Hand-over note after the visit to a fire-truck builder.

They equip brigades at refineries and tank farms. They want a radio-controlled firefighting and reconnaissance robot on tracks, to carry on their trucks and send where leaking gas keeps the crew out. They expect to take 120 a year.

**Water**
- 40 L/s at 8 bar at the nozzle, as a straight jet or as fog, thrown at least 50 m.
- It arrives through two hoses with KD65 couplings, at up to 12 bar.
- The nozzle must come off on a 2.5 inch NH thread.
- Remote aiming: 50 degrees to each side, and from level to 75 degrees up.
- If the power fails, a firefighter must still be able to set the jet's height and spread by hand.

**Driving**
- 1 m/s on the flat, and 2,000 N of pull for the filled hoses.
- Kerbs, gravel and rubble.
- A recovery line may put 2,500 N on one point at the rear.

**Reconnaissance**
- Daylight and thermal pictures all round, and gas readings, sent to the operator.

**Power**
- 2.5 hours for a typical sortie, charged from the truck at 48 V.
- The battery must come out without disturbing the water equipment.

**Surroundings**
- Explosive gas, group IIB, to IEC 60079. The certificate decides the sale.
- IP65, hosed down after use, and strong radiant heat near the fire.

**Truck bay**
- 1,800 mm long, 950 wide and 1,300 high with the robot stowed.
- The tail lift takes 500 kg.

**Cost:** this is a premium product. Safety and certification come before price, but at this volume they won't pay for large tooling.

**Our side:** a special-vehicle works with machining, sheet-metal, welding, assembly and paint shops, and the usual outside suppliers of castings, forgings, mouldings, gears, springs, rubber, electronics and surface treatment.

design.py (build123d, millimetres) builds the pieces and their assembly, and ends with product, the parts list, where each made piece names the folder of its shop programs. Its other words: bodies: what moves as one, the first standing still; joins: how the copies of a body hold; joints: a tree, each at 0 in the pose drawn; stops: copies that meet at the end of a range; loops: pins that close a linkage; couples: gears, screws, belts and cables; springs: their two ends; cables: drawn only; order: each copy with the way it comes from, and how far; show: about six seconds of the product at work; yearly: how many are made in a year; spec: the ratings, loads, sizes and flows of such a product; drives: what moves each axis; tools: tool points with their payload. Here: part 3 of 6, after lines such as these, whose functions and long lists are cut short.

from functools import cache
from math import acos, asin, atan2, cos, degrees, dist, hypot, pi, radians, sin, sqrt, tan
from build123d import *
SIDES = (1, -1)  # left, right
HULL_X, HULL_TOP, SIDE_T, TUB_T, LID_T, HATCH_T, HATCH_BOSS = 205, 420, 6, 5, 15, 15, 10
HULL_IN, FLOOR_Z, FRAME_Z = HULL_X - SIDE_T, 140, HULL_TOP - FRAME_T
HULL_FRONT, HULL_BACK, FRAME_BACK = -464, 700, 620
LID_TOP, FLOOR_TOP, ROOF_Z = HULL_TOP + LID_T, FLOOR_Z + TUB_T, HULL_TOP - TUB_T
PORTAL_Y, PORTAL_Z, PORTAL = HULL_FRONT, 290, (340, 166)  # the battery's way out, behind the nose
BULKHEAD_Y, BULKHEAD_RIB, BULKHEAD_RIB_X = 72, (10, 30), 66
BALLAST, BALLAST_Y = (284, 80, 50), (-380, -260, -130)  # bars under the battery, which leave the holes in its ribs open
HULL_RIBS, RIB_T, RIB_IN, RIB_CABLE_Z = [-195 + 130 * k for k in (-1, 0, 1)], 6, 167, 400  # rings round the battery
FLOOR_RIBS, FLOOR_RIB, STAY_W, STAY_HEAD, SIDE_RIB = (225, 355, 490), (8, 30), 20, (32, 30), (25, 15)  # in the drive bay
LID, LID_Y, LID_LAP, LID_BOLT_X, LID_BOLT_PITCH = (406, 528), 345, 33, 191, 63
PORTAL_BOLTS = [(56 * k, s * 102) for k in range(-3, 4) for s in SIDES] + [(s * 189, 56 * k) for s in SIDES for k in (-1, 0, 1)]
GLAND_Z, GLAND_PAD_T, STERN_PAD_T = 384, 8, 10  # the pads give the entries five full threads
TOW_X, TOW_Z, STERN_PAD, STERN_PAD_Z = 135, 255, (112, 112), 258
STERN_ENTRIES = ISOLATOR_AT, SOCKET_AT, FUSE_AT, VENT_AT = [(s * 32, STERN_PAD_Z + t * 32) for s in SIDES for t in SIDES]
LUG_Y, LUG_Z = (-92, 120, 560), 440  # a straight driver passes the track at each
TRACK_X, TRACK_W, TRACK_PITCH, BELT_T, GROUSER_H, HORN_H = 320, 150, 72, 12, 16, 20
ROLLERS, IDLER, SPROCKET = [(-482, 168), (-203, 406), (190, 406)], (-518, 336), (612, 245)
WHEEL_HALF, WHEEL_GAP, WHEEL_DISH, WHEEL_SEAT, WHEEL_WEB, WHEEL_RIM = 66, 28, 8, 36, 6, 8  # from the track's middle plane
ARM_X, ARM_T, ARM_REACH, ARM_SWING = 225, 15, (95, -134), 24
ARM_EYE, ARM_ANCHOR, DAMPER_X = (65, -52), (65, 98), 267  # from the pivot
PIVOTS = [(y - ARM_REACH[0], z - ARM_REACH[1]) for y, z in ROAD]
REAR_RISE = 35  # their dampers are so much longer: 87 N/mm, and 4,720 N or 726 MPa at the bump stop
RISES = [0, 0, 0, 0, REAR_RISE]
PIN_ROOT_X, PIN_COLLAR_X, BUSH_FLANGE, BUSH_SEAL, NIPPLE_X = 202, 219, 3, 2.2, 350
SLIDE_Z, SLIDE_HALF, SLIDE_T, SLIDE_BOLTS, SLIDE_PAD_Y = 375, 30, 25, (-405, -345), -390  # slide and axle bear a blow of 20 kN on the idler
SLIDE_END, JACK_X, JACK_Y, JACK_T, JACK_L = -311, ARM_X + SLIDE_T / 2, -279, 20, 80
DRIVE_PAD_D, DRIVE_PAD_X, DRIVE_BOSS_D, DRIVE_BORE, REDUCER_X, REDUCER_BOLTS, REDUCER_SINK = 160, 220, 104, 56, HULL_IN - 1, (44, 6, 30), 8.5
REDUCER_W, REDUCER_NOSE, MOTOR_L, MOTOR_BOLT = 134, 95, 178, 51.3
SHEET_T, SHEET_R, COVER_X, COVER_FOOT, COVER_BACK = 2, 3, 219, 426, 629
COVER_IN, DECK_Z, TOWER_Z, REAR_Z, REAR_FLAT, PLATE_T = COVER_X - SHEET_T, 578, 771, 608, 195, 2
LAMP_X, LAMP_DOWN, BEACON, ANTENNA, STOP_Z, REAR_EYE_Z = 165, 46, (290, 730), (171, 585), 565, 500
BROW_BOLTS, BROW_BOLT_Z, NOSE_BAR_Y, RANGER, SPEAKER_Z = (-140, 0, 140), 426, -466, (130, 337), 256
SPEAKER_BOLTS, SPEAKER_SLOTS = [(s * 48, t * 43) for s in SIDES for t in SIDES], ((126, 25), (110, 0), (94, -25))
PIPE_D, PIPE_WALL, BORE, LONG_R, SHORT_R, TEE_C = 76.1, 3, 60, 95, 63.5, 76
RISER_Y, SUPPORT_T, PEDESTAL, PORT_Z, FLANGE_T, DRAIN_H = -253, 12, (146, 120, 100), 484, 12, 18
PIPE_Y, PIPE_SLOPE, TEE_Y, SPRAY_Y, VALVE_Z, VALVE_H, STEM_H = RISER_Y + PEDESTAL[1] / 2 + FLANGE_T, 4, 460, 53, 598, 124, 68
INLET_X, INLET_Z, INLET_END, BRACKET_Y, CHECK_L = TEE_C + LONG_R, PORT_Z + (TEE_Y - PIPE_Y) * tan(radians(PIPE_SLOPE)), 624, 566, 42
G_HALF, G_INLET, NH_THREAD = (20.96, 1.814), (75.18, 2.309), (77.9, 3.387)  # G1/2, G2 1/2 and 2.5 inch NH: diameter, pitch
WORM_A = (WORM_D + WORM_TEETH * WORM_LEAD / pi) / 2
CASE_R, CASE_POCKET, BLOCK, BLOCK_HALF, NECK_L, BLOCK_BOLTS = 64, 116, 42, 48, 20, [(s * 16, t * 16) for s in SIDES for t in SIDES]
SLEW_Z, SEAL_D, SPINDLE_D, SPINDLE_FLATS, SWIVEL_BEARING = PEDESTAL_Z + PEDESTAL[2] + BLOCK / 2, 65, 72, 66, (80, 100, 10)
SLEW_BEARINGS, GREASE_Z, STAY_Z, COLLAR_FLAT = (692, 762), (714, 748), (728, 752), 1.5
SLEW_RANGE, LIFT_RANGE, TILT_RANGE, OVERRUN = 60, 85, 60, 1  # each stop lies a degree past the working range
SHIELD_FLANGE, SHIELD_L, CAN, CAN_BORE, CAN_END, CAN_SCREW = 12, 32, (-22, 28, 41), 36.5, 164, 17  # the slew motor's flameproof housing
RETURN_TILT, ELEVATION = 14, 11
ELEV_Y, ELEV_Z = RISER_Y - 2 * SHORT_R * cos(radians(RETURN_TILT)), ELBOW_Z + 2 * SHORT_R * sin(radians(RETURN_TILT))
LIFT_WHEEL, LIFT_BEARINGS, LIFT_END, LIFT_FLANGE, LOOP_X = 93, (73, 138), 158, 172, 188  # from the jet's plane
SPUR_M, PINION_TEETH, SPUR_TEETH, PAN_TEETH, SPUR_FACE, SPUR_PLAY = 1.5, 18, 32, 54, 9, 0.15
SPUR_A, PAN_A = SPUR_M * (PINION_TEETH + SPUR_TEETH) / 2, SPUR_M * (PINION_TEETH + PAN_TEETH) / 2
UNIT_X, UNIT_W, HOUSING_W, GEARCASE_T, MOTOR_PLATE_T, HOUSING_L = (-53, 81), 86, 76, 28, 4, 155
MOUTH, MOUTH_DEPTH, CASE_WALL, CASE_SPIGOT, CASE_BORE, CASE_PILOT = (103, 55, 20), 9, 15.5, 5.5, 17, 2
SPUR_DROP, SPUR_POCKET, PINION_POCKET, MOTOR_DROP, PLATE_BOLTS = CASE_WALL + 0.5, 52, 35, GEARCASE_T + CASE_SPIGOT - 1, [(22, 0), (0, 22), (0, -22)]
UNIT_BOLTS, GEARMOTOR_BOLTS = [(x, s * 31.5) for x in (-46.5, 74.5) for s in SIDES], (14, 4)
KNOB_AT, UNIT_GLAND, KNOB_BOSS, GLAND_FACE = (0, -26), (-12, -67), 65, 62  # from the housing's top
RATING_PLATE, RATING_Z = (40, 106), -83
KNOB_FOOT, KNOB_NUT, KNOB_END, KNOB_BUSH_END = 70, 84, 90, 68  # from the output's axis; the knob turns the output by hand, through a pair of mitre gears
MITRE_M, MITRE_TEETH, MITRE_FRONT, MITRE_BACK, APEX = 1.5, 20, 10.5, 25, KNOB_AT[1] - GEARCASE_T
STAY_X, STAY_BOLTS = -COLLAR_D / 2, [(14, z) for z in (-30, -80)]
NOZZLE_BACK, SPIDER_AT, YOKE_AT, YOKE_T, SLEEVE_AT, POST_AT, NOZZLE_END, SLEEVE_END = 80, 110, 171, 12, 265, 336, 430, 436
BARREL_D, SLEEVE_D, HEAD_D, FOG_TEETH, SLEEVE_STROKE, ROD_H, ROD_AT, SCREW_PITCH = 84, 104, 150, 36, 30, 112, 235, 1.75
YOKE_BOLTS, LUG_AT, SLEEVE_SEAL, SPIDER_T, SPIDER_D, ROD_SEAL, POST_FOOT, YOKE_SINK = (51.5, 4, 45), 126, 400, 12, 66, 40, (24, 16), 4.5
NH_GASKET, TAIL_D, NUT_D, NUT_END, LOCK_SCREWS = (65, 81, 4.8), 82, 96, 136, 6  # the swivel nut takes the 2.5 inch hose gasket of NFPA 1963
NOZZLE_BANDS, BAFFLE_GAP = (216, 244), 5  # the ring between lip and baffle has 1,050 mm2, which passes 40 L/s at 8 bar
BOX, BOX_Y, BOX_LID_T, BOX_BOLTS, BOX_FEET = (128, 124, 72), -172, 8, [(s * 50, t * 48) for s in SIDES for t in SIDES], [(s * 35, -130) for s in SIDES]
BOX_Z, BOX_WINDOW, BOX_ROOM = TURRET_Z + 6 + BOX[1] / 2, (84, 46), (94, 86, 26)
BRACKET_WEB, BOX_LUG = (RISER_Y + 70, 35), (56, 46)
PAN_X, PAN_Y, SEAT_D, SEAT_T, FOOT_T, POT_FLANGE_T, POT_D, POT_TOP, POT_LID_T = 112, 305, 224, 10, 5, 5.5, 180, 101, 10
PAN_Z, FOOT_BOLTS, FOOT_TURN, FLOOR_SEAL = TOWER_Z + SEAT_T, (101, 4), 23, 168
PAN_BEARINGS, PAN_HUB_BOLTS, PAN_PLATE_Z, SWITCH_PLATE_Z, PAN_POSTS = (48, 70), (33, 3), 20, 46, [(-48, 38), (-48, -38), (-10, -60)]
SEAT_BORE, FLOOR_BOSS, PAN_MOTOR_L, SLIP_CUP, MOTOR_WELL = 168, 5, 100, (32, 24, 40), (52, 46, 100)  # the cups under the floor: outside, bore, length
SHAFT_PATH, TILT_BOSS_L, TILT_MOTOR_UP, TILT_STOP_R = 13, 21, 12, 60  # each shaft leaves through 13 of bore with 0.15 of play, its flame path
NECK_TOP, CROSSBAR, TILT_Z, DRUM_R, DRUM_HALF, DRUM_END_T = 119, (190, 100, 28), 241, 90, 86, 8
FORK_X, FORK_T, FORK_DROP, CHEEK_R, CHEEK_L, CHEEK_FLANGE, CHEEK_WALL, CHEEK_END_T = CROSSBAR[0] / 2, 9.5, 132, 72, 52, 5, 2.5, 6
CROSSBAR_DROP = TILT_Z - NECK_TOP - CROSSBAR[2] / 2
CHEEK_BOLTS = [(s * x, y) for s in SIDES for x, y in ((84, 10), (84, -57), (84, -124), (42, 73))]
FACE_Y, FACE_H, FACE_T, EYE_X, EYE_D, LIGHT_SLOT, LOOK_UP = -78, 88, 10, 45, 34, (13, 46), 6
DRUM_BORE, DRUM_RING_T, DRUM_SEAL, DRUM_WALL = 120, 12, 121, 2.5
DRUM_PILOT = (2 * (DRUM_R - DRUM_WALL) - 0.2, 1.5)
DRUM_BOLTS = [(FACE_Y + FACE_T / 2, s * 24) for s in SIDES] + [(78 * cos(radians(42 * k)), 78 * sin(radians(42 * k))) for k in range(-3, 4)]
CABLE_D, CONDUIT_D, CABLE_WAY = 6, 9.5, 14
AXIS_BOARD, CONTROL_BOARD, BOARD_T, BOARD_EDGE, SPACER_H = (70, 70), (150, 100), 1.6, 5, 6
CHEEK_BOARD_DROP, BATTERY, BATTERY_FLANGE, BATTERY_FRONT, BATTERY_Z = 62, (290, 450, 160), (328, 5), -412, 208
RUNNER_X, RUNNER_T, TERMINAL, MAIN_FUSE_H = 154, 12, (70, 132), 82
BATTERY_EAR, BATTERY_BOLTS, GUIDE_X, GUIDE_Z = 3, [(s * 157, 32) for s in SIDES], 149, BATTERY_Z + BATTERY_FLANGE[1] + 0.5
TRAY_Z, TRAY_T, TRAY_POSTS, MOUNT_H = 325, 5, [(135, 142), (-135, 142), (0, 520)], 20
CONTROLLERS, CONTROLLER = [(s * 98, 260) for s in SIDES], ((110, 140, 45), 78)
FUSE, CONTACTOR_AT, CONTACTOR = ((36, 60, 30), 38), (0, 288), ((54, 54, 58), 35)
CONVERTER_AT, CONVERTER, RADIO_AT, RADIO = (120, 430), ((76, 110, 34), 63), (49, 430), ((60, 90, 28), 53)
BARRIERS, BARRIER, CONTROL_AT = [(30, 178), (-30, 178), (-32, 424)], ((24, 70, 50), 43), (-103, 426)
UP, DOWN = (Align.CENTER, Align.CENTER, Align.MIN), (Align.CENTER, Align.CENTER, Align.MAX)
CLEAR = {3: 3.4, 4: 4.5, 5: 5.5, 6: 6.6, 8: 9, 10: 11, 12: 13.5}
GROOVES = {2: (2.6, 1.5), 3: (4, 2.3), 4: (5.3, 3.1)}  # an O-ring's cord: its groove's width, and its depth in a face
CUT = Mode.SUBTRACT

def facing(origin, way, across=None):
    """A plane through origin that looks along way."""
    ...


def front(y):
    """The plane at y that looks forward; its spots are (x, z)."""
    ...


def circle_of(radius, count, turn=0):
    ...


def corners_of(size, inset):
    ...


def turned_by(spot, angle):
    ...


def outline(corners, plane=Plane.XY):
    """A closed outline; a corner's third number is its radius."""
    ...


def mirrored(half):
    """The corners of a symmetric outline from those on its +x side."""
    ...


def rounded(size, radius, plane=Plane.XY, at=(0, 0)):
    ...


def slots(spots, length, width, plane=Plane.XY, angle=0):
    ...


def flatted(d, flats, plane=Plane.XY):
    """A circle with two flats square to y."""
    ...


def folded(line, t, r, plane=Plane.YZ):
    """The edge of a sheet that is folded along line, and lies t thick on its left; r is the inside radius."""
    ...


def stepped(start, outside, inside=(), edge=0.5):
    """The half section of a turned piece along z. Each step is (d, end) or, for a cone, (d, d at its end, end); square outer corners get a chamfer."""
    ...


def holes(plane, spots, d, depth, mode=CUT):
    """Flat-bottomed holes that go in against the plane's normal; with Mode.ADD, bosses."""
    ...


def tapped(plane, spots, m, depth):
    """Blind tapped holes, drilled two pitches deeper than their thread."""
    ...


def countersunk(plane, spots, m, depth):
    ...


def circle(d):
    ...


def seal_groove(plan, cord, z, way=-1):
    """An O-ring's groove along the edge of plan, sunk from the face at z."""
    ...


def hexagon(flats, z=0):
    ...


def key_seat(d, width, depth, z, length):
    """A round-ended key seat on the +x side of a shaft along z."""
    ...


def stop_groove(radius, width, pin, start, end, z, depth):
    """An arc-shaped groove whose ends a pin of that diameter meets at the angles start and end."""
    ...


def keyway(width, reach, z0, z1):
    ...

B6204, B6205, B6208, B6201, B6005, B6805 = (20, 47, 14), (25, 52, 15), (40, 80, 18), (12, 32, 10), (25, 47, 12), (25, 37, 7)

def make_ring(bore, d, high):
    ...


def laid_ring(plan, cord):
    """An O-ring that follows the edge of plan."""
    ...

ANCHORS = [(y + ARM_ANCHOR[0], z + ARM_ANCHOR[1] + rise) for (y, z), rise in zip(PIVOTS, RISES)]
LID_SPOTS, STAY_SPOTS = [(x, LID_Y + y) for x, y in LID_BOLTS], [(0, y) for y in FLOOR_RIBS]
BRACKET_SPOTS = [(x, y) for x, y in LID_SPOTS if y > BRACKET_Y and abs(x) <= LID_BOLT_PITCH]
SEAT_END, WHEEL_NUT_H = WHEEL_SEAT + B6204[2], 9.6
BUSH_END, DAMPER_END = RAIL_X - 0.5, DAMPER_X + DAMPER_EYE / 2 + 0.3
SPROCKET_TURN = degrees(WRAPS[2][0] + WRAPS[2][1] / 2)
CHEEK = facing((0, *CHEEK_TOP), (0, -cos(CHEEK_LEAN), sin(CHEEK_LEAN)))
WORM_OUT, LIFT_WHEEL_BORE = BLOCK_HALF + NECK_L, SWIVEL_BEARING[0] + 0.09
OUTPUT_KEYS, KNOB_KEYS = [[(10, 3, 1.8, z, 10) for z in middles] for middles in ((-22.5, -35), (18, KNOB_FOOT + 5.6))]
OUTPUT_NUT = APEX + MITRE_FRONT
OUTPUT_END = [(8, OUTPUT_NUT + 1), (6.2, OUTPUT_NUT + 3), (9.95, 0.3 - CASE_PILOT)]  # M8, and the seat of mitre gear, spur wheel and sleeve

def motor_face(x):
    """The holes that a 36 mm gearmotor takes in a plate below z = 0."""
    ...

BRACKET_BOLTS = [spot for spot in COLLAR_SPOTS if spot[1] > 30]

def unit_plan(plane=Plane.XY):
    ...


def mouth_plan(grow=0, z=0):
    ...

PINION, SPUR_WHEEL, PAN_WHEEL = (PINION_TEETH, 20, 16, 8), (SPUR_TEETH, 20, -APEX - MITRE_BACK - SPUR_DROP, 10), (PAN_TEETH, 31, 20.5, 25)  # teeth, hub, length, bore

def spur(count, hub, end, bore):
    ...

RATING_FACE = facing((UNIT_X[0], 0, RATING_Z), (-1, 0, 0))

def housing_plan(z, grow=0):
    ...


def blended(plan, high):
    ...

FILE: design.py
@cache
def housing_form(stock=0):
    """The drive housing as a solid, below z = 0; as cast it has stock on the joint face and the knob's boss."""
    with BuildPart() as part:
        extrude(unit_plan(Plane.XY.offset(stock)), -10 - stock)
        extrude(housing_plan(0), 12 - HOUSING_L)
        extrude(rounded((24, 50), 5, at=(UNIT_X[0] + 12, 0)), 12 - HOUSING_L)
        fillet(part.edges().group_by(Axis.Z)[0], 2)
        add(blended(rounded((84, HOUSING_W), 6, Plane.XY.offset(-HOUSING_L), (UNIT_X[1] - 42, 0)), 20))
        for k in range(5):
            add(blended(housing_plan(-50 - 19 * k, 2.5), 6).split(Plane.YZ.offset(24)))
        holes(front(-KNOB_BOSS - stock), [KNOB_AT], 36, KNOB_BOSS - 30, Mode.ADD)
        holes(front(-GLAND_FACE), [UNIT_GLAND], 26, GLAND_FACE - 30, Mode.ADD)
        holes(facing((0, HOUSING_W / 2 + 8, 0), (0, 1, 0)), [(x, -z) for x, z in STAY_BOLTS], 14, 12, Mode.ADD)
    return part.part


@cache
def housing_room(stock=0):
    with BuildPart() as part:
        extrude(mouth_plan(-1, stock), 19 - HOUSING_L - stock)
        extrude(rounded((58, 50), 20, at=(SPUR_A - 3, 0)), 7 - HOUSING_L)
    return part.part


@cache
def make_drive_housing():
    with BuildPart() as part:
        add(housing_form())
        add(housing_room(), mode=CUT)
        extrude(mouth_plan(), -MOUTH_DEPTH, mode=CUT)
        holes(Plane.XY, UNIT_BOLTS, CLEAR[5], 10)
        holes(Plane.XY.offset(20 - HOUSING_L), UNIT_BOLTS[2:], 9.5, 20)
        holes(front(-KNOB_BOSS), [KNOB_AT], 18, KNOB_BOSS - 25)
        holes(front(-GLAND_FACE), [UNIT_GLAND], 16, 12)
        holes(front(-GLAND_FACE), [UNIT_GLAND], 14.5, GLAND_FACE - 25)
        tapped(facing((0, HOUSING_W / 2 + 8, 0), (0, 1, 0)), [(x, -z) for x, z in STAY_BOLTS], 5, 10)
        tapped(RATING_FACE, corners_of(RATING_PLATE, 6), 4, 7)
    return part.part


@cache
def make_mitre_gear():
    """The apex of its cones lies at the origin, and a tooth on +x."""
    pitch, root = MITRE_M * MITRE_TEETH / 2, 1.25 * MITRE_M / sqrt(2)
    flank = [(0.95 * MITRE_M, -1.5 * MITRE_M), (0.89 * MITRE_M, -0.6 * MITRE_M), (0.73 * MITRE_M, 0), (0.31 * MITRE_M, MITRE_M)]  # straight facets
    with BuildPart() as tooth:
        loft([outline(mirrored([(share * u, share * v) for u, v in flank]), facing((share * pitch, 0, share * pitch), (1, 0, 1), (0, -1, 0))) for share in (1, 0.67)], ruled=True)
    with BuildPart() as part:
        revolve(stepped(MITRE_FRONT, [(2 * MITRE_FRONT * (pitch - root) / (pitch + root), 2 * (pitch - root), pitch + root), (2 * (pitch - root), pitch + 2), (22, MITRE_BACK)], [(10, MITRE_BACK)], 0), Axis.Z)
        with PolarLocations(0, MITRE_TEETH):
            add(tooth.part)
        keyway(3, 6.4, MITRE_FRONT, MITRE_BACK)
    return part.part


@cache
def make_knob_bush():
    with BuildPart() as part:
        revolve(stepped(MITRE_BACK, [(18.04, KNOB_BOSS), (28, KNOB_BUSH_END)], [(10.05, KNOB_BUSH_END - BUSH_SEAL), (13.3, KNOB_BUSH_END)], 0.3), Axis.Z)
    return part.part


@cache
def make_knob_shaft():
    with BuildPart() as part:
        revolve(stepped(8, [(9, 9.95, 8.5), (9.95, MITRE_FRONT - 1.1), (9.6, MITRE_FRONT), (9.95, KNOB_BUSH_END + 0.2), (18, KNOB_FOOT), (9.95, KNOB_NUT - 3), (6.2, KNOB_NUT - 1), (8, KNOB_END)], edge=0.4), Axis.Z)
        for seat in KNOB_KEYS:
            key_seat(*seat)
    return part.part


@cache
def make_circlip():
    with BuildPart() as part:
        add(make_ring(9.6, 13.2, 1))
        keyway(1.5, 7, 0, 1)
    return part.part


def knob_blank():
    with BuildPart() as part:
        revolve(stepped(KNOB_FOOT, [(36, KNOB_END - 14), (52, KNOB_END)], [(10, KNOB_NUT), (26, KNOB_END)]), Axis.Z)
    return part.part


@cache
def make_hand_knob():
    with BuildPart() as part:
        add(knob_blank())
        holes(Plane.XY.offset(KNOB_END), circle_of(29, 8), 12, 14)
        keyway(3, 6.4, KNOB_FOOT, KNOB_NUT)
    return part.part


LIFT_UNIT = Pos(-LIFT_WHEEL, ELEV_Y - WORM_A, ELEV_Z - WORM_OUT)
HOUSING = Pos(Z=-GEARCASE_T)
STAY_FOOT = [(LIFT_UNIT * HOUSING * Pos(x, HOUSING_W / 2 + 8, z)).position for x, z in STAY_BOLTS]


def make_drive_stay():
    with BuildPart() as part:
        extrude(folded([(STAY_FOOT[0].X - 12, STAY_FOOT[0].Y), (STAY_X, STAY_FOOT[0].Y), (STAY_X, RISER_Y + 16)], 4, 4, Plane.XY.offset(STAY_Z[0] - 12)), 100)
        holes(facing((STAY_X, RISER_Y, 0), (1, 0, 0)), [(0, z) for z in STAY_Z], 7, 4)
        holes(front(STAY_FOOT[0].Y), [(p.X, p.Z) for p in STAY_FOOT], 7, 4)
    return part.part


# ---------------------------------------------------------------- nozzle: z along the jet, x up

POST_SEAT = SLEEVE_D / 2 - 2
SLEEVE_STOP = (BARREL_D, 8.2, 4.5, POST_AT + SLEEVE_STROKE / 2, SLEEVE_STROKE + 8.2)  # the slot that ends the sleeve's stroke


def make_outlet_adaptor():
    with BuildPart() as part:  # 2.5 inch NH
        revolve(stepped(SHORT_R, [(PIPE_D, NOZZLE_BACK - 8), (86, NOZZLE_BACK), (73, NOZZLE_BACK + 5.5), (NH_THREAD[0], SPIDER_AT - 9), (73, SPIDER_AT - 4)],
                        [(PIPE_D - 2 * PIPE_WALL, BORE, SHORT_R + 14), (BORE, SPIDER_AT - 4)], 0.3), Axis.Z)
    return part.part


def make_nozzle_body():
    shoulder = YOKE_AT + YOKE_T
    bands = [step for at in NOZZLE_BANDS for step in ((96, at), (100, at + 5))]
    with BuildPart() as part:
        revolve(stepped(SPIDER_AT, [(TAIL_D, LUG_AT - 2), (TAIL_D - 6, LUG_AT + 2.5), (TAIL_D, NUT_END + 0.5), (92, shoulder), (112, shoulder + 17), *bands, (96, SLEEVE_AT),
                                    (BARREL_D, SLEEVE_SEAL - 2), (BARREL_D - 4.9, SLEEVE_SEAL + 2), (BARREL_D, NOZZLE_END)],
                        [(SPIDER_D + 0.2, SPIDER_AT + SPIDER_T), (BORE, NOZZLE_END - 6), (BORE, 68, NOZZLE_END)], 0.3), Axis.Z)
        key_seat(*SLEEVE_STOP)
        tapped(facing((0, 0, shoulder), (0, 0, -1)), circle_of(*YOKE_BOLTS), 5, 11)
    return part.part


LOCKS = [facing((*at, LUG_AT), (*at, 0), (0, 0, 1)) for at in circle_of(NUT_D / 2, LOCK_SCREWS, 180 / LOCK_SCREWS)]


def make_nozzle_nut():
    """Turns on the body's tail, held by the dog points of its screws; tightened, they clamp the nozzle upright."""
    with BuildPart() as part:
        revolve(stepped(NOZZLE_BACK + 2, [(NUT_D, NUT_END)], [(NH_THREAD[0], SPIDER_AT - 7), (TAIL_D + 0.2, NUT_END)]), Axis.Z)
        for lock in LOCKS:
            holes(lock, [(0, 0)], 6, 9)
        for s in SIDES:
            holes(facing((s * NUT_D / 2, 0, LUG_AT), (s, 0, 0)), [(0, 0)], 8, 9)
    return part.part


@cache
def make_dog_screw():
    with BuildPart() as part:
        revolve(stepped(-10, [(4, -6.8), (6, 0)], edge=0), Axis.Z)
        extrude(hexagon(3), -3.5, mode=CUT)
    return part.part


@cache
def make_nozzle_lug():
    with BuildPart() as part:
        revolve(stepped(-6.5, [(8.03, 0), (15, 9)], edge=1), Axis.Z)
    return part.part


def make_spider():
    with BuildPart() as part:
        with BuildSketch():
            Circle(SPIDER_D / 2 - 4.5)
            Circle(9, mode=CUT)
            with PolarLocations(20, 4, 45):
                Rectangle(40, 6, mode=CUT)
        windows = extrude(amount=SPIDER_T, mode=Mode.PRIVATE)
        Cylinder(SPIDER_D / 2, SPIDER_T, align=UP)
        add(windows, mode=CUT)
        holes(Plane.XY.offset(SPIDER_T), [(0, 0)], 8.5, SPIDER_T)
    return part.part


BAFFLE_AT = NOZZLE_END + BAFFLE_GAP


def make_baffle_stem():
    length = BAFFLE_AT - SPIDER_AT - SPIDER_T
    with BuildPart() as part:
        Cylinder(7, length, align=UP)
        tapped(Plane.XY.offset(length), [(0, 0)], 8, 18)
        tapped(facing((0, 0, 0), (0, 0, -1)), [(0, 0)], 8, 18)
    return part.part


def make_baffle():
    with BuildPart() as part:
        revolve(stepped(-8, [(20, 66, 0), (66, 70, 2), (70, 9), (26, 16)], [(14.1, 0), (8.5, 16)]), Axis.Z)
    return part.part


def make_nozzle_sleeve():
    root = SLEEVE_END - 9
    with BuildPart() as part:
        revolve(stepped(SLEEVE_AT, [(SLEEVE_D, POST_AT + 14), (SLEEVE_D, HEAD_D, root - 9), (HEAD_D, SLEEVE_END)],
                        [(BARREL_D + 0.1, root - 7), (BARREL_D + 0.1, HEAD_D - 30, root), (HEAD_D - 30, SLEEVE_END)], 1), Axis.Z)
        with Locations((0, 0, root)), PolarLocations(HEAD_D / 2 - 7, FOG_TEETH):
            Box(20, 5, 9, align=UP, mode=CUT)
        holes(Plane.YZ.offset(SLEEVE_D), [(0, POST_AT)], POST_FOOT[0] + 1, SLEEVE_D - POST_SEAT)
        holes(Plane.YZ.offset(POST_SEAT), [(0, POST_AT)], 8, 12)
    return part.part


def make_nozzle_yoke():
    top = Plane.XY.offset(YOKE_T)
    with BuildPart() as part:
        with BuildSketch() as sketch:
            Circle(57)
            with Locations((ROD_H + UNIT_X[1], 0)):
                RectangleRounded(ROD_H + UNIT_X[1], UNIT_W, 6, align=(Align.MAX, Align.CENTER))
            fillet([v for v in sketch.vertices() if abs(hypot(v.X, v.Y) - 57) < 0.01 and v.X > 0], 8)
        extrude(amount=YOKE_T)
        holes(top, [(0, 0)], 92.1, YOKE_T)
        holes(top, circle_of(*YOKE_BOLTS), CLEAR[5], YOKE_T)
        holes(top, [(ROD_H, 0)], 27, YOKE_T)
        holes(Plane.XY.offset(B6201[2] - CASE_PILOT), [(ROD_H, 0)], B6201[1], B6201[2])  # the bearing stands out, and centres the gear case
        holes(Plane.XY.offset(YOKE_SINK), [(ROD_H + u, v) for u, v in BLOCK_BOLTS], 7.5, YOKE_SINK)
        holes(top, [(ROD_H + u, v) for u, v in BLOCK_BOLTS], CLEAR[4], YOKE_T)
        holes(top, [(ROD_H + u, v) for u, v in UNIT_BOLTS], CLEAR[5], YOKE_T)
    return part.part


def make_rod_tube():
    end = POST_AT - 18 - YOKE_AT - YOKE_T
    with BuildPart() as part:
        revolve(stepped(0, [(54, 9), (32, end)], [(20, end)], 1), Axis.Z)
        holes(Plane.XY.offset(9), BLOCK_BOLTS, 4, 9)
    return part.part


def make_lead_screw():
    with BuildPart() as part:
        revolve(stepped(OUTPUT_NUT - 6, [*OUTPUT_END, (12, B6201[2] - CASE_PILOT), (17, 54), (9.4, 58), (12, ROD_AT - YOKE_AT + 44)], edge=0.4), Axis.Z)
        for seat in OUTPUT_KEYS:
            key_seat(*seat)
    return part.part


def make_push_rod():
    eye = POST_AT - ROD_AT
    with BuildPart() as part:
        revolve(stepped(0, [(19.92, eye + 11)], edge=1), Axis.Z)
        revolve(stepped(ROD_SEAL, [(21, ROD_SEAL + GROOVES[2][0])], [(16.6, ROD_SEAL + GROOVES[2][0])], 0), Axis.Z, mode=CUT)
        tapped(facing((0, 0, 0), (0, 0, -1)), [(0, 0)], 12, 47)
        with Locations(*[(s * 13, 0, eye - 10) for s in SIDES]):
            Box(10, 20, 25, align=UP, mode=CUT)
        holes(Plane.YZ.offset(10), [(0, eye)], 8.2, 20)
    return part.part


def make_sleeve_post():
    with BuildPart() as part:
        revolve(stepped(POST_SEAT, [(POST_FOOT[0], POST_SEAT + POST_FOOT[1]), (POST_FOOT[0], 13, POST_SEAT + POST_FOOT[1] + 6), (13, ROD_H - 8)], [(8.2, ROD_H - 8)]), Axis.Z)
    return part.part


# ---------------------------------------------------------------- monitor box: z forward, y up

BOX_FLOOR = 10 - BOX[2]
BOX_GLANDS = [facing((s * BOX[0] / 2, y, -42), (s, 0, 0)) for s, y in ((1, 16), (-1, -16), (-1, 16))] + [facing((0, -BOX[1] / 2, -42), (0, -1, 0))]


def box_plan(grow=0):
    """The room inside. Outside the O-ring it leaves 12.7 of flame path, and 8.8 to a screw hole."""
    return rounded((BOX_ROOM[0] + 2 * grow, BOX_ROOM[1] + 2 * grow), BOX_ROOM[2] + grow)


def make_box_seal():
    return laid_ring(box_plan(3), 2)


def make_monitor_box():
    with BuildPart() as part:
        extrude(rounded(BOX, 6), -BOX[2])
        extrude(box_plan(), BOX_FLOOR, mode=CUT)
        seal_groove(box_plan(3), 2, 0)
        tapped(Plane.XY, BOX_BOLTS, 6, 14)
        tapped(facing((*BOX_LUG, -BOX[2]), (0, 0, -1)), [(0, 0)], 5, 12)
        tapped(Plane.XY.offset(BOX_FLOOR), corners_of(AXIS_BOARD, BOARD_EDGE), 3, 6)
        for plane in BOX_GLANDS:
            holes(plane, [(0, 0)], 16, 22)
        tapped(facing((0, -BOX[1] / 2, 0), (0, -1, 0)), [(x, BOX_Y - y) for x, y in BOX_FEET], 6, 9.5)
    return part.part


def make_box_lid():
    with BuildPart() as part:
        extrude(rounded(BOX, 6), BOX_LID_T)
        extrude(slots([(0, 0)], *BOX_WINDOW), BOX_LID_T, mode=CUT)
        extrude(slots([(0, 0)], BOX_WINDOW[0] + 12.4, BOX_WINDOW[1] + 12.4), 5, mode=CUT)
        holes(Plane.XY.offset(BOX_LID_T), BOX_BOLTS, CLEAR[6], BOX_LID_T)
    return part.part


def make_box_window():
    with BuildPart() as part:
        extrude(slots([(0, 0)], BOX_WINDOW[0] + 12, BOX_WINDOW[1] + 12), 5)
    return part.part


def make_box_bracket():
    top, back = Plane.XY.offset(6), BOX_Y + BOX[2] - RISER_Y
    with BuildPart() as part:
        extrude(outline(mirrored([(42, 34, 3), (52, back, 8)])), 6)
        holes(top, [(0, 0)], 95, 6)
        holes(top, BRACKET_BOLTS, CLEAR[5], 6)
        holes(top, [(x, y - RISER_Y) for x, y in BOX_FEET], CLEAR[6], 6)
        holes(top, [(0, BOX_Y + 42 - RISER_Y)], 28, 6)
    return part.part


def make_bracket_web():
    with BuildPart() as part:
        extrude(outline(mirrored([(44, 0), (44, -BRACKET_WEB[1], 8)])), 4)
    return part.part


def make_box_lug():
    with BuildPart() as part:
        extrude(rounded((16, 36), 4, at=(0, 8)), 6)
        holes(Plane.XY.offset(6), [(0, 0)], CLEAR[5], 6)
    return part.part


# ---------------------------------------------------------------- camera

FOOT_SPOTS, FLOOR_SPOTS = circle_of(*FOOT_BOLTS, FOOT_TURN), circle_of(FOOT_BOLTS[0], 4, FOOT_TURN - 14)
RING_BOLTS, SWITCH_AT, HEAD_BOLTS = circle_of(17, 2, 90), turned_by((35, 0), 242), circle_of(28, 4, 45)
POT_LID_Z, PAN_WHEEL_Z = POT_TOP - POT_LID_T, PAN_BEARINGS[0] - PAN_WHEEL[2]
SWITCH_LEAD = (-PAN_A - 14.5, -14.5)  # where the home switch's lead runs down beside the motor
PAN_KEY = (25, 3, 1.8, PAN_WHEEL_Z + 12, 10)
CHEEK_SPOTS = [(u, v - CHEEK_BOARD_DROP) for u, v in corners_of(AXIS_BOARD, BOARD_EDGE)]
FORK_BOLTS = [(s * 32, -CROSSBAR_DROP) for s in SIDES]
EYE_BOLTS = [(s * EYE_X, t * 30) for s in SIDES for t in SIDES]


def make_camera_seat():
    with BuildPart() as part:
        Cylinder(SEAT_D / 2, SEAT_T, align=DOWN)
        holes(Plane.XY, [(0, 0)], SEAT_BORE, SEAT_T)
        holes(Plane.XY, FOOT_SPOTS, 8, SEAT_T)
    return part.part


def pan_floor_blank(stock):
    with BuildPart() as part:
        revolve(stepped(-FLOOR_BOSS, [(SEAT_BORE - 0.5, 0), (SEAT_D, FOOT_T + stock)], [(22.5, FOOT_T + stock)], 0), Axis.Z)
    return part.part


def make_pan_floor():
    """Its joint face is ground after the two cups are welded on."""
    top, under = Plane.XY.offset(FOOT_T), facing((0, 0, 0), (0, 0, -1))
    with BuildPart() as part:
        add(pan_floor_blank(0))
        seal_groove(circle(FLOOR_SEAL + 2), 2, FOOT_T)
        tapped(top, RING_BOLTS, 4, 5.5)
        holes(top, FOOT_SPOTS, CLEAR[8], FOOT_T)
        holes(top, [(-PAN_A, 0)], MOTOR_WELL[1], FOOT_T + FLOOR_BOSS)
        countersunk(under, [(x, -y) for x, y in FLOOR_SPOTS], 5, FOOT_T)
    return part.part


def floor_cup(size, entry):
    d, bore, length = size
    with BuildPart() as part:  # welded under the pot's floor, inside the tower
        revolve(stepped(-length, [(d, 0)], [(entry, 8 - length), (bore, 0)], 0), Axis.Z)
    return part.part


def make_slip_cup():
    return floor_cup(SLIP_CUP, 16)  # M16 x 1.5


def make_motor_well():
    return floor_cup(MOTOR_WELL, 16)  # M16 x 1.5


def make_pan_flange():
    """Its joint face is ground after it is welded to the pot."""
    top = Plane.XY.offset(POT_FLANGE_T)
    with BuildPart() as part:
        Cylinder(SEAT_D / 2, POT_FLANGE_T, align=UP)
        holes(top, [(0, 0)], FLOOR_SEAL - 4, POT_FLANGE_T)
        holes(top, FOOT_SPOTS, CLEAR[8], POT_FLANGE_T)
        holes(top, FLOOR_SPOTS, 5, POT_FLANGE_T)
    return part.part


def make_pan_pot():
    return make_ring(POT_D - 6, POT_D, POT_LID_Z + 2 - FOOT_T - POT_FLANGE_T)


def make_pot_lid():
    under, boss = facing((0, 0, 0), (0, 0, -1)), PAN_BEARINGS[1] + B6005[2] - POT_LID_Z
    with BuildPart() as part:
        revolve(stepped(boss, [(B6005[1] - 0.05, 0), (POT_D - 6.4, 2), (POT_D, POT_LID_T - 2), (POT_D, POT_D - 4, POT_LID_T)], [(41, boss + 1), (30.15, boss + 1.5 + SHAFT_PATH), (40, POT_LID_T)], 0.3), Axis.Z)
        tapped(under, [(x, -y) for x, y in circle_of(*PAN_HUB_BOLTS, 60) + PAN_POSTS], 4, 5.5)
    return part.part


def make_pan_hub():
    with BuildPart() as part:
        revolve(stepped(PAN_BEARINGS[0] - 2.5, [(56, POT_LID_Z - 6), (73, POT_LID_Z)], [(41, PAN_BEARINGS[0]), (B6005[1], POT_LID_Z)]), Axis.Z)
        holes(Plane.XY.offset(POT_LID_Z), circle_of(*PAN_HUB_BOLTS, 60), CLEAR[4], 6)
    return part.part


def make_pan_spacer():
    length = PAN_BEARINGS[1] - PAN_BEARINGS[0] - B6005[2]
    with BuildPart() as part:
        revolve(stepped(0, [(31, length)], [(25.3, length)]), Axis.Z)
    return part.part


def make_pan_spindle():
    with BuildPart() as part:
        revolve(stepped(PAN_WHEEL_Z - 8, [(25, PAN_WHEEL_Z - 1), (22.8, PAN_WHEEL_Z + 1.5), (24.93, PAN_BEARINGS[0]), (25, PAN_BEARINGS[1] + B6005[2]), (30, POT_TOP + 1), (75, NECK_TOP), (23.95, NECK_TOP + 3)], [(13, NECK_TOP + 3)]), Axis.Z)
        key_seat(*PAN_KEY)
        tapped(Plane.XY.offset(NECK_TOP), HEAD_BOLTS, 5, 11)
    return part.part


def make_pan_wheel():
    with BuildPart() as part:
        spur(*PAN_WHEEL)
        keyway(3, 13.9, 0, PAN_WHEEL[2])
        holes(Plane.XY.offset(SPUR_FACE), [SWITCH_AT], 5, SPUR_FACE)  # the home mark
    return part.part


def make_pan_motor_plate():
    with BuildPart() as part:
        extrude(outline([(-30, 47, 6), (-58, 47, 10), (-77, 18, 10), (-77, -18, 10), (-58, -47, 10), (-12, -71, 8), (3, -62, 6), (-30, -20, 10)]), -MOTOR_PLATE_T)
        motor_face(-PAN_A)
        holes(Plane.XY, [*PAN_POSTS, SWITCH_LEAD], CLEAR[4], MOTOR_PLATE_T)
    return part.part


def make_pan_switch_plate():
    with BuildPart() as part:
        extrude(outline([(-39, 47, 8), (-57, 47, 8), (-57, -44, 8), (-12, -71, 8), (0, -63, 6), (-4, -20), (-39, -10, 6)]), -MOTOR_PLATE_T)
        holes(Plane.XY, [(0, 0)], 57, MOTOR_PLATE_T)
        holes(Plane.XY, PAN_POSTS, CLEAR[4], MOTOR_PLATE_T)
        holes(Plane.XY, [SWITCH_AT], 8, MOTOR_PLATE_T)  # M8 x 1
    return part.part


def make_slip_stator():
    with BuildPart() as part:
        revolve(stepped(-24, [(22, FOOT_T), (44, FOOT_T + 3), (22, PAN_WHEEL_Z - 9)], [(0, -10), (13.1, PAN_WHEEL_Z - 9)], 0), Axis.Z)
        holes(Plane.XY.offset(FOOT_T + 3), RING_BOLTS, CLEAR[4], 3)
    return part.part


def make_slip_rotor():
    with BuildPart() as part:
        revolve(stepped(-9.9, [(12.95, PAN_WHEEL_Z + 6)], edge=0), Axis.Z)
    return part.part


def make_crossbar():
    length, width, high = CROSSBAR
    top = Plane.XY.offset(high)
    with BuildPart() as part:
        Box(length, width, high, align=UP)
        holes(Plane.XY.offset(high - 5), [(0, 0)], 24, high - 5)
        holes(top, HEAD_BOLTS, CLEAR[5], high)
        holes(top, HEAD_BOLTS, 10, 8)
        holes(facing((length / 2, 0, high / 2), (1, 0, 0)), [(0, 0)], CABLE_WAY, length)  # cable way
        for s in SIDES:
            tapped(facing((s * length / 2, 0, high / 2), (s, 0, 0)), [(u, 0) for u, v in FORK_BOLTS], 6, 14)
    return part.part


def arch(radius, drop, plane=Plane.XY, corner=4):
    with BuildSketch(plane) as sketch:
        Circle(radius)
        Rectangle(2 * radius, drop, align=(Align.CENTER, Align.MAX))
        fillet(sketch.vertices().group_by(Axis.Y)[0], corner)
    return sketch.sketch


def cheek_seal_plan():
    return arch(CHEEK_R - 0.5, FORK_DROP - 14.5, corner=4.5)


@cache
def make_cheek_seal():
    return laid_ring(cheek_seal_plan(), 2)


@cache
def make_fork_plate():
    """Its joint face is ground after the tilt boss is welded in."""
    top = Plane.XY.offset(FORK_T)
    with BuildPart() as part:
        extrude(arch(DRUM_R, FORK_DROP), FORK_T)
        seal_groove(cheek_seal_plan(), 2, FORK_T)
        holes(top, [(0, 0)], 42.2, FORK_T)
        holes(top, [(0, -CROSSBAR_DROP)], CABLE_WAY, FORK_T)
        holes(top, FORK_BOLTS, CLEAR[6], FORK_T)
        holes(top, CHEEK_BOLTS, 5, FORK_T)
        tapped(top, CHEEK_SPOTS, 3, 6)
        stop_groove(TILT_STOP_R, 6.4, 6, 270 - TILT_RANGE - OVERRUN, 270 + TILT_RANGE + OVERRUN, 0, 3.5)
    return part.part


@cache
def make_tilt_boss():
    with BuildPart() as part:
        revolve(stepped(0, [(42, FORK_T), (46, TILT_BOSS_L)], [(28, SHAFT_PATH + 0.5), (34, TILT_BOSS_L - B6805[2]), (B6805[1] - 0.02, TILT_BOSS_L)], 0.3), Axis.Z)
    return part.part


@cache
def make_ferrule():
    with BuildPart() as part:  # the flame path where the cable way passes from crossbar to fork plate
        revolve(stepped(-2 * FORK_T, [(CABLE_WAY - 0.1, 0)], [(CABLE_WAY - 2.5, 0)], 0.3), Axis.Z)
    return part.part


def cheek_form(wall=0, stock=0):
    """As cast it has stock on the joint face, which is milled."""
    face = Plane.XY.offset(-stock)
    with BuildPart() as part:
        extrude(arch(CHEEK_R - wall, FORK_DROP - 14 - wall, face, 5 - wall), stock + CHEEK_L - CHEEK_END_T * bool(wall))
        fillet(part.edges().group_by(Axis.Z)[-1], 3.5 - wall)
        if not wall:
            extrude(arch(DRUM_R, FORK_DROP, face), stock + CHEEK_FLANGE)
    return part.part


@cache
def make_camera_cheek():
    with BuildPart() as part:
        add(cheek_form())
        add(cheek_form(CHEEK_WALL), mode=CUT)
        holes(Plane.XY.offset(CHEEK_FLANGE), CHEEK_BOLTS, CLEAR[5], CHEEK_FLANGE)
    return part.part


def drum_end(bore, pilot_d, pilot):
    seat = FORK_X - DRUM_HALF
    end = seat + TILT_BOSS_L
    with BuildPart() as part:
        revolve(stepped(-pilot, [(pilot_d, 0), (2 * DRUM_R, DRUM_END_T), (27.85, end - B6805[2]), (25.01, end)], [(bore, end)]), Axis.Z)
    return part.part


TANG, TANG_L, TANG_SLOT, TILT_STOPS = (14, 6), 10, (20, 6.04), [s * (TILT_RANGE + OVERRUN) - LOOK_UP for s in (-1, 1)]


def make_driven_end():
    """Its pilot centres it in the shell; after welding the trunnion is ground true to the drum ring's bore."""
    with BuildPart() as part:
        add(drum_end(0, *DRUM_PILOT))
        with Locations((FACE_Y + FACE_T + 0.2, 0)):
            Box(DRUM_R, 2 * DRUM_R, DRUM_PILOT[1], align=(Align.MAX, Align.CENTER, Align.MAX), mode=CUT)
        extrude(slots([(0, 0)], *TANG_SLOT, Plane.XY.offset(FORK_X - DRUM_HALF + TILT_BOSS_L)), -TANG_L, mode=CUT)
        holes(Plane.XY.offset(DRUM_END_T), [(0, -TILT_STOP_R)], 6, DRUM_END_T + DRUM_PILOT[1])  # for the stop pin, which is seal-welded inside
    return part.part

def make_cable_end():
    with BuildPart() as part:
        add(drum_end(15, DRUM_BORE - 0.05, 4))
        countersunk(Plane.XY.offset(DRUM_END_T), DRUM_BOLTS, 5, DRUM_END_T)
    return part.part


DRUM_GAP = degrees(asin((FACE_H / 2 + 0.1) / (DRUM_R - DRUM_WALL)))


def make_drum_shell():
    with BuildPart() as part:
        with BuildSketch(Plane.XY.rotated((DRUM_GAP + 180, 0, 0))):
            with Locations((0, DRUM_R - DRUM_WALL / 2)):
                Rectangle(2 * DRUM_HALF, DRUM_WALL)
        revolve(axis=Axis.X, revolution_arc=360 - 2 * DRUM_GAP)
    return part.part


def make_camera_face():
    """Faces z, with y up."""
    eyes, back = [(s * EYE_X, 0) for s in SIDES], Plane.XY.offset(-4)
    with BuildPart() as part:
        Box(2 * DRUM_HALF, FACE_H, FACE_T, align=DOWN)
        holes(Plane.XY, eyes, EYE_D, FACE_T)
        holes(back, eyes, EYE_D + 10.4, FACE_T)
        extrude(rounded(LIGHT_SLOT, 3.2), -FACE_T, mode=CUT)
        extrude(rounded([size + 10.4 for size in LIGHT_SLOT], 5.2, back), -FACE_T, mode=CUT)
        tapped(facing((0, 0, -FACE_T), (0, 0, -1)), EYE_BOLTS, 4, 6.5)
        tapped(facing((-DRUM_HALF, 0, -FACE_T / 2), (-1, 0, 0)), [(z, 0) for y, z in DRUM_BOLTS[:2]], 5, 7)
    return part.part


def drum_ring(stock):
    width, depth = GROOVES[2]
    with BuildPart() as part:
        revolve(stepped(-DRUM_RING_T, [(DRUM_PILOT[0], stock)], [(DRUM_BORE, -depth), (DRUM_BORE + 2 * width, stock)], 0), Axis.Z)
    return part.part


def make_drum_ring():
    """Welded into the drum's open end and ground flat with it: 15 of flame path outside the O-ring at the narrowest."""
    with BuildPart() as part:
        add(drum_ring(0))
        split(bisect_by=Plane.YZ.offset(FACE_Y + FACE_T), keep=Keep.TOP)
        tapped(Plane.XY, DRUM_BOLTS[2:], 5, 7.4)
    return part.part


def make_window_guard():
    with BuildPart() as part:
        with BuildSketch():
            Circle(EYE_D / 2)
            with Locations((0, 6), (0, -6)):
                Rectangle(EYE_D, 1.5, mode=CUT)
            with Locations((6, 0), (-6, 0)):
                Rectangle(1.5, EYE_D, mode=CUT)
        gaps = extrude(amount=1.5, mode=Mode.PRIVATE)
        Cylinder(29, 1.5, align=UP)
        add(gaps, mode=CUT)
    return part.part


def make_fill_light():
    with BuildPart() as part:
        extrude(rounded([size + 10 for size in LIGHT_SLOT], 5), -14)
    return part.part


@cache
def make_camera_module(length):
    with BuildPart() as part:
        extrude(rounded((50, 70), 5), -3)
        extrude(rounded((46, 46), 4, Plane.XY.offset(-22)), 22 - length)
        Cylinder(19, 22, align=DOWN)
        holes(Plane.XY, [(0, 0)], 30, 2)
        holes(Plane.XY, [(0, y) for x, y in EYE_BOLTS[:2]], CLEAR[4], 3)
    return part.part


def make_tilt_motor():
    with BuildPart() as part:
        extrude(outline(mirrored([(36, -98, 4), (36, -24), (22, 20, 8)])), 3)
        extrude(rounded((40, 58), 6, at=(0, -9)), 33)
        holes(facing((0, -38, 17), (0, 1, 0)), [(0, 0)], 31, 58, Mode.ADD)
        holes(Plane.XY.offset(14), [(0, 0)], TANG[0] + 0.1, 14)
        holes(Plane.XY.offset(3), CHEEK_SPOTS, CLEAR[3], 3)
    return part.part


def make_tilt_shaft():
    with BuildPart() as part:
        Cylinder(TANG[0] / 2, 13.9, align=UP)
        extrude(flatted(*TANG), -TANG_L)
    return part.part


# ---------------------------------------------------------------- electrics

TRAY_UNITS = [*[(at, CONTROLLER) for at in CONTROLLERS], *[(at, BARRIER) for at in BARRIERS], (CONTACTOR_AT, CONTACTOR), (CONVERTER_AT, CONVERTER), (RADIO_AT, RADIO)]
TRAY_BOLTS = [(x, y + s * unit[1]) for (x, y), unit in TRAY_UNITS for s in SIDES]
CONTROL_SPOTS = [(CONTROL_AT[0] + v, CONTROL_AT[1] + u) for u, v in corners_of(CONTROL_BOARD, BOARD_EDGE)]


def make_tray():
    top = Plane.XY.offset(TRAY_T)
    with BuildPart() as part:
        extrude(outline(mirrored([(158, 125, 12), (158, 505, 12), (30, 537, 20)])), TRAY_T)
        holes(top, TRAY_POSTS, CLEAR[8], TRAY_T)
        holes(top, STAY_SPOTS, STAY_HEAD[0] + 4, TRAY_T)
        holes(top, TRAY_BOLTS, 5, TRAY_T)
        holes(top, CONTROL_SPOTS, 3, TRAY_T)
    return part.part


def bare_board(size):
    with BuildPart() as part:
        extrude(rounded(size, 3), BOARD_T)
        holes(Plane.XY.offset(BOARD_T), corners_of(size, BOARD_EDGE), 3.2, BOARD_T)
    return part.part


def make_control_board():
    return bare_board(CONTROL_BOARD)


@cache
def make_axis_board():
    return bare_board(AXIS_BOARD)


@cache
def make_boxed_unit(unit, fins=0, studs=0, hole=CLEAR[5], foot=4):
    """A bought unit on a foot with two screw holes."""
    (width, length, high), reach = unit
    with BuildPart() as part:
        extrude(rounded((width, 2 * reach + 14), 4), foot)
        extrude(rounded((width, length), 4), high - 10 * bool(studs))
        if fins:
            with Locations((0, 0, high)), GridLocations(width / (fins + 1), 1, fins, 1):
                Box(5, length, 10, align=DOWN, mode=CUT)
        if studs:
            holes(Plane.XY.offset(high), [(0, s * length / 3) for s in SIDES], 8, 10, Mode.ADD)
        holes(Plane.XY.offset(foot), [(0, s * reach) for s in SIDES], hole, foot)
    return part.part


def make_battery():
    middle, (span, flange) = (0, BATTERY_FRONT + BATTERY[1] / 2), BATTERY_FLANGE
    with BuildPart() as part:
        extrude(rounded(BATTERY, 10, at=middle), BATTERY[2])
        extrude(rounded((span, BATTERY[1]), 4, at=middle), flange)
        extrude(rounded((span + 6, 30), 4, front(BATTERY_FRONT), (0, BATTERY_BOLTS[0][1])), -BATTERY_EAR)
        holes(front(BATTERY_FRONT), BATTERY_BOLTS, CLEAR[8], BATTERY_EAR)
        extrude(folded([(-65, BATTERY_FRONT), (-65, BATTERY_FRONT - 40), (65, BATTERY_FRONT - 40), (65, BATTERY_FRONT)], 8, 6, Plane.XY.offset(30)), 14)  # the bail that draws it
        for s in SIDES:  # the grips that carry it
            extrude(slots([(middle[1], BATTERY[2] - 45)], 120, 36, Plane.YZ.offset(s * BATTERY[0] / 2)), -s * 22, mode=CUT)
        holes(front(BATTERY_FRONT - 30), [(s * TERMINAL[0], TERMINAL[1]) for s in SIDES], 24, 30, Mode.ADD)
        holes(front(BATTERY_FRONT), [(s * FUSE[1], MAIN_FUSE_H) for s in SIDES], 5, 10)
    return part.part


@cache
def make_rubber_mount():
    with BuildPart() as part:
        revolve(stepped(-12, [(8, 0), (25, MOUNT_H)], [(0, MOUNT_H - 10), (8, MOUNT_H)], 0), Axis.Z)
    return part.part


@cache
def make_panel_part(thread, inside, *head):
    """A round unit that goes through a wall at z = 0 by its threaded shank."""
    with BuildPart() as part:
        revolve(stepped(-inside, [(thread, 0), *head], edge=0), Axis.Z)
    return part.part


def make_isolator():
    with BuildPart() as part:
        revolve(stepped(-26, [(24, 0), (52, 22), (20, 30)], edge=0), Axis.Z)
        with Locations((0, 0, 30)):
            Box(56, 14, 12, align=UP)
    return part.part


@cache
def make_lamp():
    with BuildPart() as part:
        revolve(stepped(-42, [(64, 0), (80, 2.5)], [(0, 0.5), (76, 2.5)], 0), Axis.Z)
    return part.part


@cache
def make_disc(d, high):
    with BuildPart() as part:
        Cylinder(d / 2, high, align=UP)
    return part.part


def make_beacon():
    """z runs along its arm, y up."""
    upright = Plane((0, 0, 38), x_dir=(1, 0, 0), z_dir=(0, 1, 0))
    with BuildPart() as part:
        revolve(stepped(-12, [(16, 0), (22, 6), (16, 20)], edge=0), Axis.Z)
        holes(upright.offset(14), [(0, 0)], 44, 60, Mode.ADD)
    return part.part


def make_beacon_dome():
    with BuildPart() as part:
        Cylinder(21, 34, align=UP)
        fillet(part.edges().group_by(Axis.Z)[-1], 18)
    return part.part


def make_brow_camera():
    with BuildPart() as part:
        extrude(rounded((88, 46), 6), 40)
        Cylinder(8, 12, align=DOWN)
        holes(Plane.XY.offset(40), [(s * 21, 0) for s in SIDES], 30, 2)
    return part.part


def make_speaker():
    with BuildPart() as part:
        extrude(rounded((110, 100), 8), -3)
        revolve(stepped(-32, [(50, -20), (50, 80, -3)], edge=0), Axis.Z)
        revolve(stepped(-14, [(30, 70, 0)], edge=0), Axis.Z, mode=CUT)
        holes(Plane.XY, SPEAKER_BOLTS, CLEAR[4], 3)
    return part.part


# ---------------------------------------------------------------- where the pieces lie

HERE, FLIP = Location(), Rot(180, 0, 0)


def frame(origin, way, across=None):
    return Location(facing(origin, way, across))


def outward(side, y, z, x=0):
    """z points out of that side of the robot, x backward."""
    return frame((side * x, y, z), (side, 0, 0))


def upright(side, x):
    """z points out of that side, y up."""
    return frame((side * x, 0, 0), (side, 0, 0), (0, side, 0))


def flat(side, x, t, y=0, z=0):
    """For a plate drawn in (y, z) that lies from x to x + t on that side."""
    return Location(Plane.YZ.offset(x if side > 0 else -x - t)) * Pos(y, z)


def fore(y, x=0, z=0):
    return Location(front(y)) * Pos(x, z)


def spots(place, where, z=0, turn=HERE):
    return [place * Pos(u, v, z) * turn for u, v in where]


def keyed(place, seat, shift=0):
    return place * frame((seat[0] / 2 - seat[2], 0, seat[3] + shift), (1, 0, 0), (0, 0, 1))


def on(body, *places):
    """Copies on one body; each argument is a place or a list of places."""
    return [(body, at) for given in places for at in (given if isinstance(given, list) else [given])]


def fixed(*places):
    return on("frame", *places)


HAND = {1: "left", -1: "right"}
STATIONS = [(f"{HAND[s]} arm {k + 1}", s, y, z) for s in SIDES for k, (y, z) in enumerate(PIVOTS)]
DAMPERS = [(arm.replace("arm", "damper"), frame((s * DAMPER_X, *anchor), (0, 0, -1))) for (arm, s, y, z), anchor in zip(STATIONS, ANCHORS * 2)]
SHORT_DAMPERS, LONG_DAMPERS = [[damper for damper, rise in zip(DAMPERS, RISES * 2) if rise == kind] for kind in (0, REAR_RISE)]
ROAD_WHEELS = [(arm.replace("arm", "wheel"), arm, outward(s, y + ARM_REACH[0], z + ARM_REACH[1], TRACK_X)) for arm, s, y, z in STATIONS]
SMALL_WHEELS = [(f"{HAND[s]} roller {k + 1}", "frame", outward(s, *at, TRACK_X)) for s in SIDES for k, at in enumerate(ROLLERS)]
IDLERS = [(f"{HAND[s]} idler", "frame", outward(s, *IDLER, TRACK_X)) for s in SIDES]
WHEELS = ROAD_WHEELS + IDLERS + SMALL_WHEELS  # the wheel's body, its axle's body, its place
WHEEL_BEARINGS = [(wheel, carrier, at * Pos(Z=z)) for z, wheels in ((WHEEL_SEAT, WHEELS), (-SEAT_END, ROAD_WHEELS + SMALL_WHEELS)) for wheel, carrier, at in wheels]
OUTBOARD, INBOARD = range(1, len(WHEELS) + 1), range(len(WHEELS) + 1, len(WHEEL_BEARINGS) + 1)
SHAFTS = [(f"{HAND[s]} sprocket", outward(s, *SPROCKET) * Rot(Z=s * SPROCKET_TURN)) for s in SIDES]
CARTRIDGES = [outward(s, *SPROCKET) for s in SIDES]
MOTORS = [(f"{HAND[s]} motor", outward(s, *SPROCKET, REDUCER_X) * frame((-REDUCER_NOSE, 0, -69), (1, 0, 0))) for s in SIDES]
JACKS = [frame((s * JACK_X, 0, SLIDE_Z), (0, 1, 0)) for s in SIDES]
ON_TRAY, ON_CHEEK, ON_BACK = Pos(Z=TRAY_Z + TRAY_T), Location(CHEEK), frame((0, COVER_BACK, 0), (0, 1, 0), (-1, 0, 0))
ON_PORTAL, ON_BATTERY = fore(PORTAL_Y, 0, PORTAL_Z), fore(BATTERY_FRONT, 0, BATTERY_Z + MAIN_FUSE_H) * Rot(Z=90)
ON_STERN, ON_BULKHEAD, STERN_FACE = frame((0, HULL_BACK, 0), (0, 1, 0), (-1, 0, 0)), frame((0, BULKHEAD_Y + TUB_T, 0), (0, 1, 0), (-1, 0, 0)), HULL_BACK + STERN_PAD_T
ENTRIES = [frame((x, STERN_FACE, z), (0, 1, 0)) for x, z in STERN_ENTRIES]
BUSHES = [(arm, outward(s, y, z, x) * turn) for arm, s, y, z in STATIONS for x, turn in ((PIN_COLLAR_X + BUSH_FLANGE, FLIP), (BUSH_END - BUSH_FLANGE, HERE))]
ON_PORT, ON_BEACON = frame((0, PIPE_Y, PORT_Z), (0, 1, 0)), outward(1, *BEACON, COVER_X)
INLETS = [frame((s * INLET_X, 0, INLET_Z), (0, 1, 0)) for s in SIDES]
ANTENNAS = [Pos(s * ANTENNA[0], ANTENNA[1], REAR_Z) for s in SIDES]

RISER = Pos(0, RISER_Y)
SLEW = frame((0, RISER_Y, SLEW_Z), (0, 0, 1), (0, -1, 0))
LIFT = frame((0, ELEV_Y, ELEV_Z), (-1, 0, 0), (0, -1, 0))
LIFT_CASE, IN_CASE = LIFT * Pos(Z=LIFT_WHEEL), frame((WORM_A, 0, 0), (0, 1, 0), (-1, 0, 0))
WORMS = [("slew worm", "frame", SLEW * IN_CASE), ("elevation worm", "turret", LIFT_CASE * IN_CASE)]
SLEW_DRIVE, SLEW_MOTOR = WORMS[0][2] * FLIP * Pos(Z=BLOCK_HALF), WORMS[0][2] * Pos(Z=-BLOCK_HALF - SHIELD_L)
AIM = (0, -cos(radians(ELEVATION)), sin(radians(ELEVATION)))
JET = frame((0, ELEV_Y, ELEV_Z), AIM, (0, AIM[2], -AIM[1]))
NOZZLE_UNIT = JET * Pos(ROD_H, 0, YOKE_AT)
UNITS = [("turret", LIFT_UNIT), ("barrel", NOZZLE_UNIT)]
OUTPUTS = [("elevation worm", WORMS[1][2] * Pos(Z=-WORM_OUT)), ("nozzle screw", NOZZLE_UNIT)]
KNOBS = [(knob, body, at * HOUSING * fore(0, *KNOB_AT) * Rot(Z=90 + 180 / MITRE_TEETH)) for knob, (body, at) in zip(("elevation knob", "nozzle knob"), UNITS)]
STAY_SEATS = [outward(-1, RISER_Y, z, 4 - STAY_X) for z in STAY_Z] + [frame(p + Vector(0, 4, 0), (0, 1, 0)) for p in STAY_FOOT]
ON_BOX = fore(BOX_Y, 0, BOX_Z)

PAN = Pos(PAN_X, PAN_Y, PAN_Z)
TILT = PAN * Pos(Z=TILT_Z)
DRUM = TILT * Rot(X=-LOOK_UP)
FACE, PAN_DRIVE, PAN_SWITCH = DRUM * fore(FACE_Y), PAN * Pos(Z=PAN_PLATE_Z), PAN * Pos(*SWITCH_AT, SWITCH_PLATE_Z - 2)
FORKS, CHEEKS = [TILT * upright(s, FORK_X) for s in SIDES], [TILT * upright(s, FORK_X + FORK_T) for s in SIDES]
TILT_DRIVE = CHEEKS[0] * Pos(Z=TILT_MOTOR_UP)
DRUM_ENDS = [DRUM * outward(s, 0, 0, DRUM_HALF) for s in SIDES]
# Each gearmotor's plate, at the motor's axis, and the body of its shaft
PINIONS = [("elevation motor", LIFT_UNIT * Pos(SPUR_A, 0, -MOTOR_DROP)), ("nozzle motor", NOZZLE_UNIT * Pos(SPUR_A, 0, -MOTOR_DROP)), ("pan motor", PAN_DRIVE * Pos(-PAN_A, 0))]
MESH = Rot(Z=180 / PINION_TEETH)
ON_PINION = Pos(Z=PINION[2] + 0.5) * MESH * FLIP
BOARDS = [("frame", ON_TRAY * Pos(*CONTROL_AT) * Rot(Z=90), CONTROL_BOARD), ("turret", ON_BOX * Pos(Z=BOX_FLOOR), AXIS_BOARD), ("fork", CHEEKS[1] * Pos(0, -CHEEK_BOARD_DROP), AXIS_BOARD)]

RED, BLACK, GREY = "#c9201d paint", "black paint", "#c4cacd paint"
STEEL, ZINC, ANODISED, BARE = "stainless steel", "zinc steel", "#16181a anodised aluminium", "aluminium"
S355, DC01, AL, AL_SHEET, A356, SS, CRMO, BRONZE = "structural steel S355", "steel DC01", "aluminium 6061-T6", "aluminium 5052-H32", "aluminium A356", "stainless steel 304", "alloy steel 42CrMo4", "phosphor bronze"

# Each piece's copies: the body that carries it, and its place
COPIES = {
    # Hull
    "Hull tub": fixed(HERE),
    "Hull side": fixed([flat(s, HULL_IN, SIDE_T) for s in SIDES]),
    "Top frame": fixed(Pos(0, LID_Y, HULL_TOP)),
    "Bulkhead": fixed(fore(BULKHEAD_Y)),
    "Bulkhead rib": fixed([Pos(s * BULKHEAD_RIB_X, BULKHEAD_Y - BULKHEAD_RIB[1] / 2, FLOOR_TOP) for s in SIDES]),
    "Hull rib": fixed([fore(y + RIB_T / 2) for y in HULL_RIBS]),
    "Floor rib": fixed([fore(y + FLOOR_RIB[0] / 2) for y in FLOOR_RIBS]),
    "Stay head": fixed(spots(HERE, STAY_SPOTS, HULL_TOP)),
    "Side rib": fixed([Pos(s * (HULL_X + SIDE_RIB[1] / 2), y, FLOOR_Z) * Rot(Z=90) for s in SIDES for y in FLOOR_RIBS]),
    "Roller beam": fixed(outward(1, *ROLLERS[0])),
    "Gland pad": fixed(ON_BULKHEAD),
    "Stern pad": fixed(ON_STERN),
    "Drive pad": fixed(CARTRIDGES),
    "Front frame": fixed(ON_PORTAL),
    "Battery rail": fixed([flat(s, RUNNER_X - RUNNER_T / 2, RUNNER_T) for s in SIDES]),
    "Battery lug": fixed(fore(BATTERY_FRONT + BATTERY_EAR, 0, BATTERY_Z), frame((0, BATTERY_FRONT + BATTERY_EAR + 10, BATTERY_Z), (0, 1, 0), (-1, 0, 0))),
    "Tray post": fixed(spots(HERE, TRAY_POSTS, FLOOR_TOP)),
    "Ballast bar": fixed([Pos(0, y, FLOOR_TOP) for y in BALLAST_Y]),
    "Cover lug": fixed([flat(s, HULL_X, COVER_IN - HULL_X, y, LUG_Z) for s in SIDES for y in LUG_Y]),
    "Tow eye": fixed([flat(s, TOW_X, 15, HULL_BACK, TOW_Z) for s in SIDES]),
    "Brow bracket": fixed(Pos(Z=HULL_TOP)),
    "Nose bar": fixed(Pos(0, NOSE_BAR_Y, FLOOR_Z)),
    "Battery lid": fixed(Pos(Z=ROOF_Z)),
    "Drive lid": fixed(Pos(0, LID_Y, HULL_TOP)),
    "Battery hatch": fixed(ON_PORTAL),
    "Hatch seal": fixed(ON_PORTAL * Pos(Z=GROOVES[3][1] / 2)),
    "Hatch screw": fixed(spots(ON_PORTAL, PORTAL_BOLTS, HATCH_T)),
    "Lid seal": fixed(Pos(0, LID_Y, HULL_TOP + GROOVES[3][1] / 2)),
    "Lid screw": fixed(spots(HERE, [at for at in LID_SPOTS if at not in BRACKET_SPOTS], LID_TOP)),
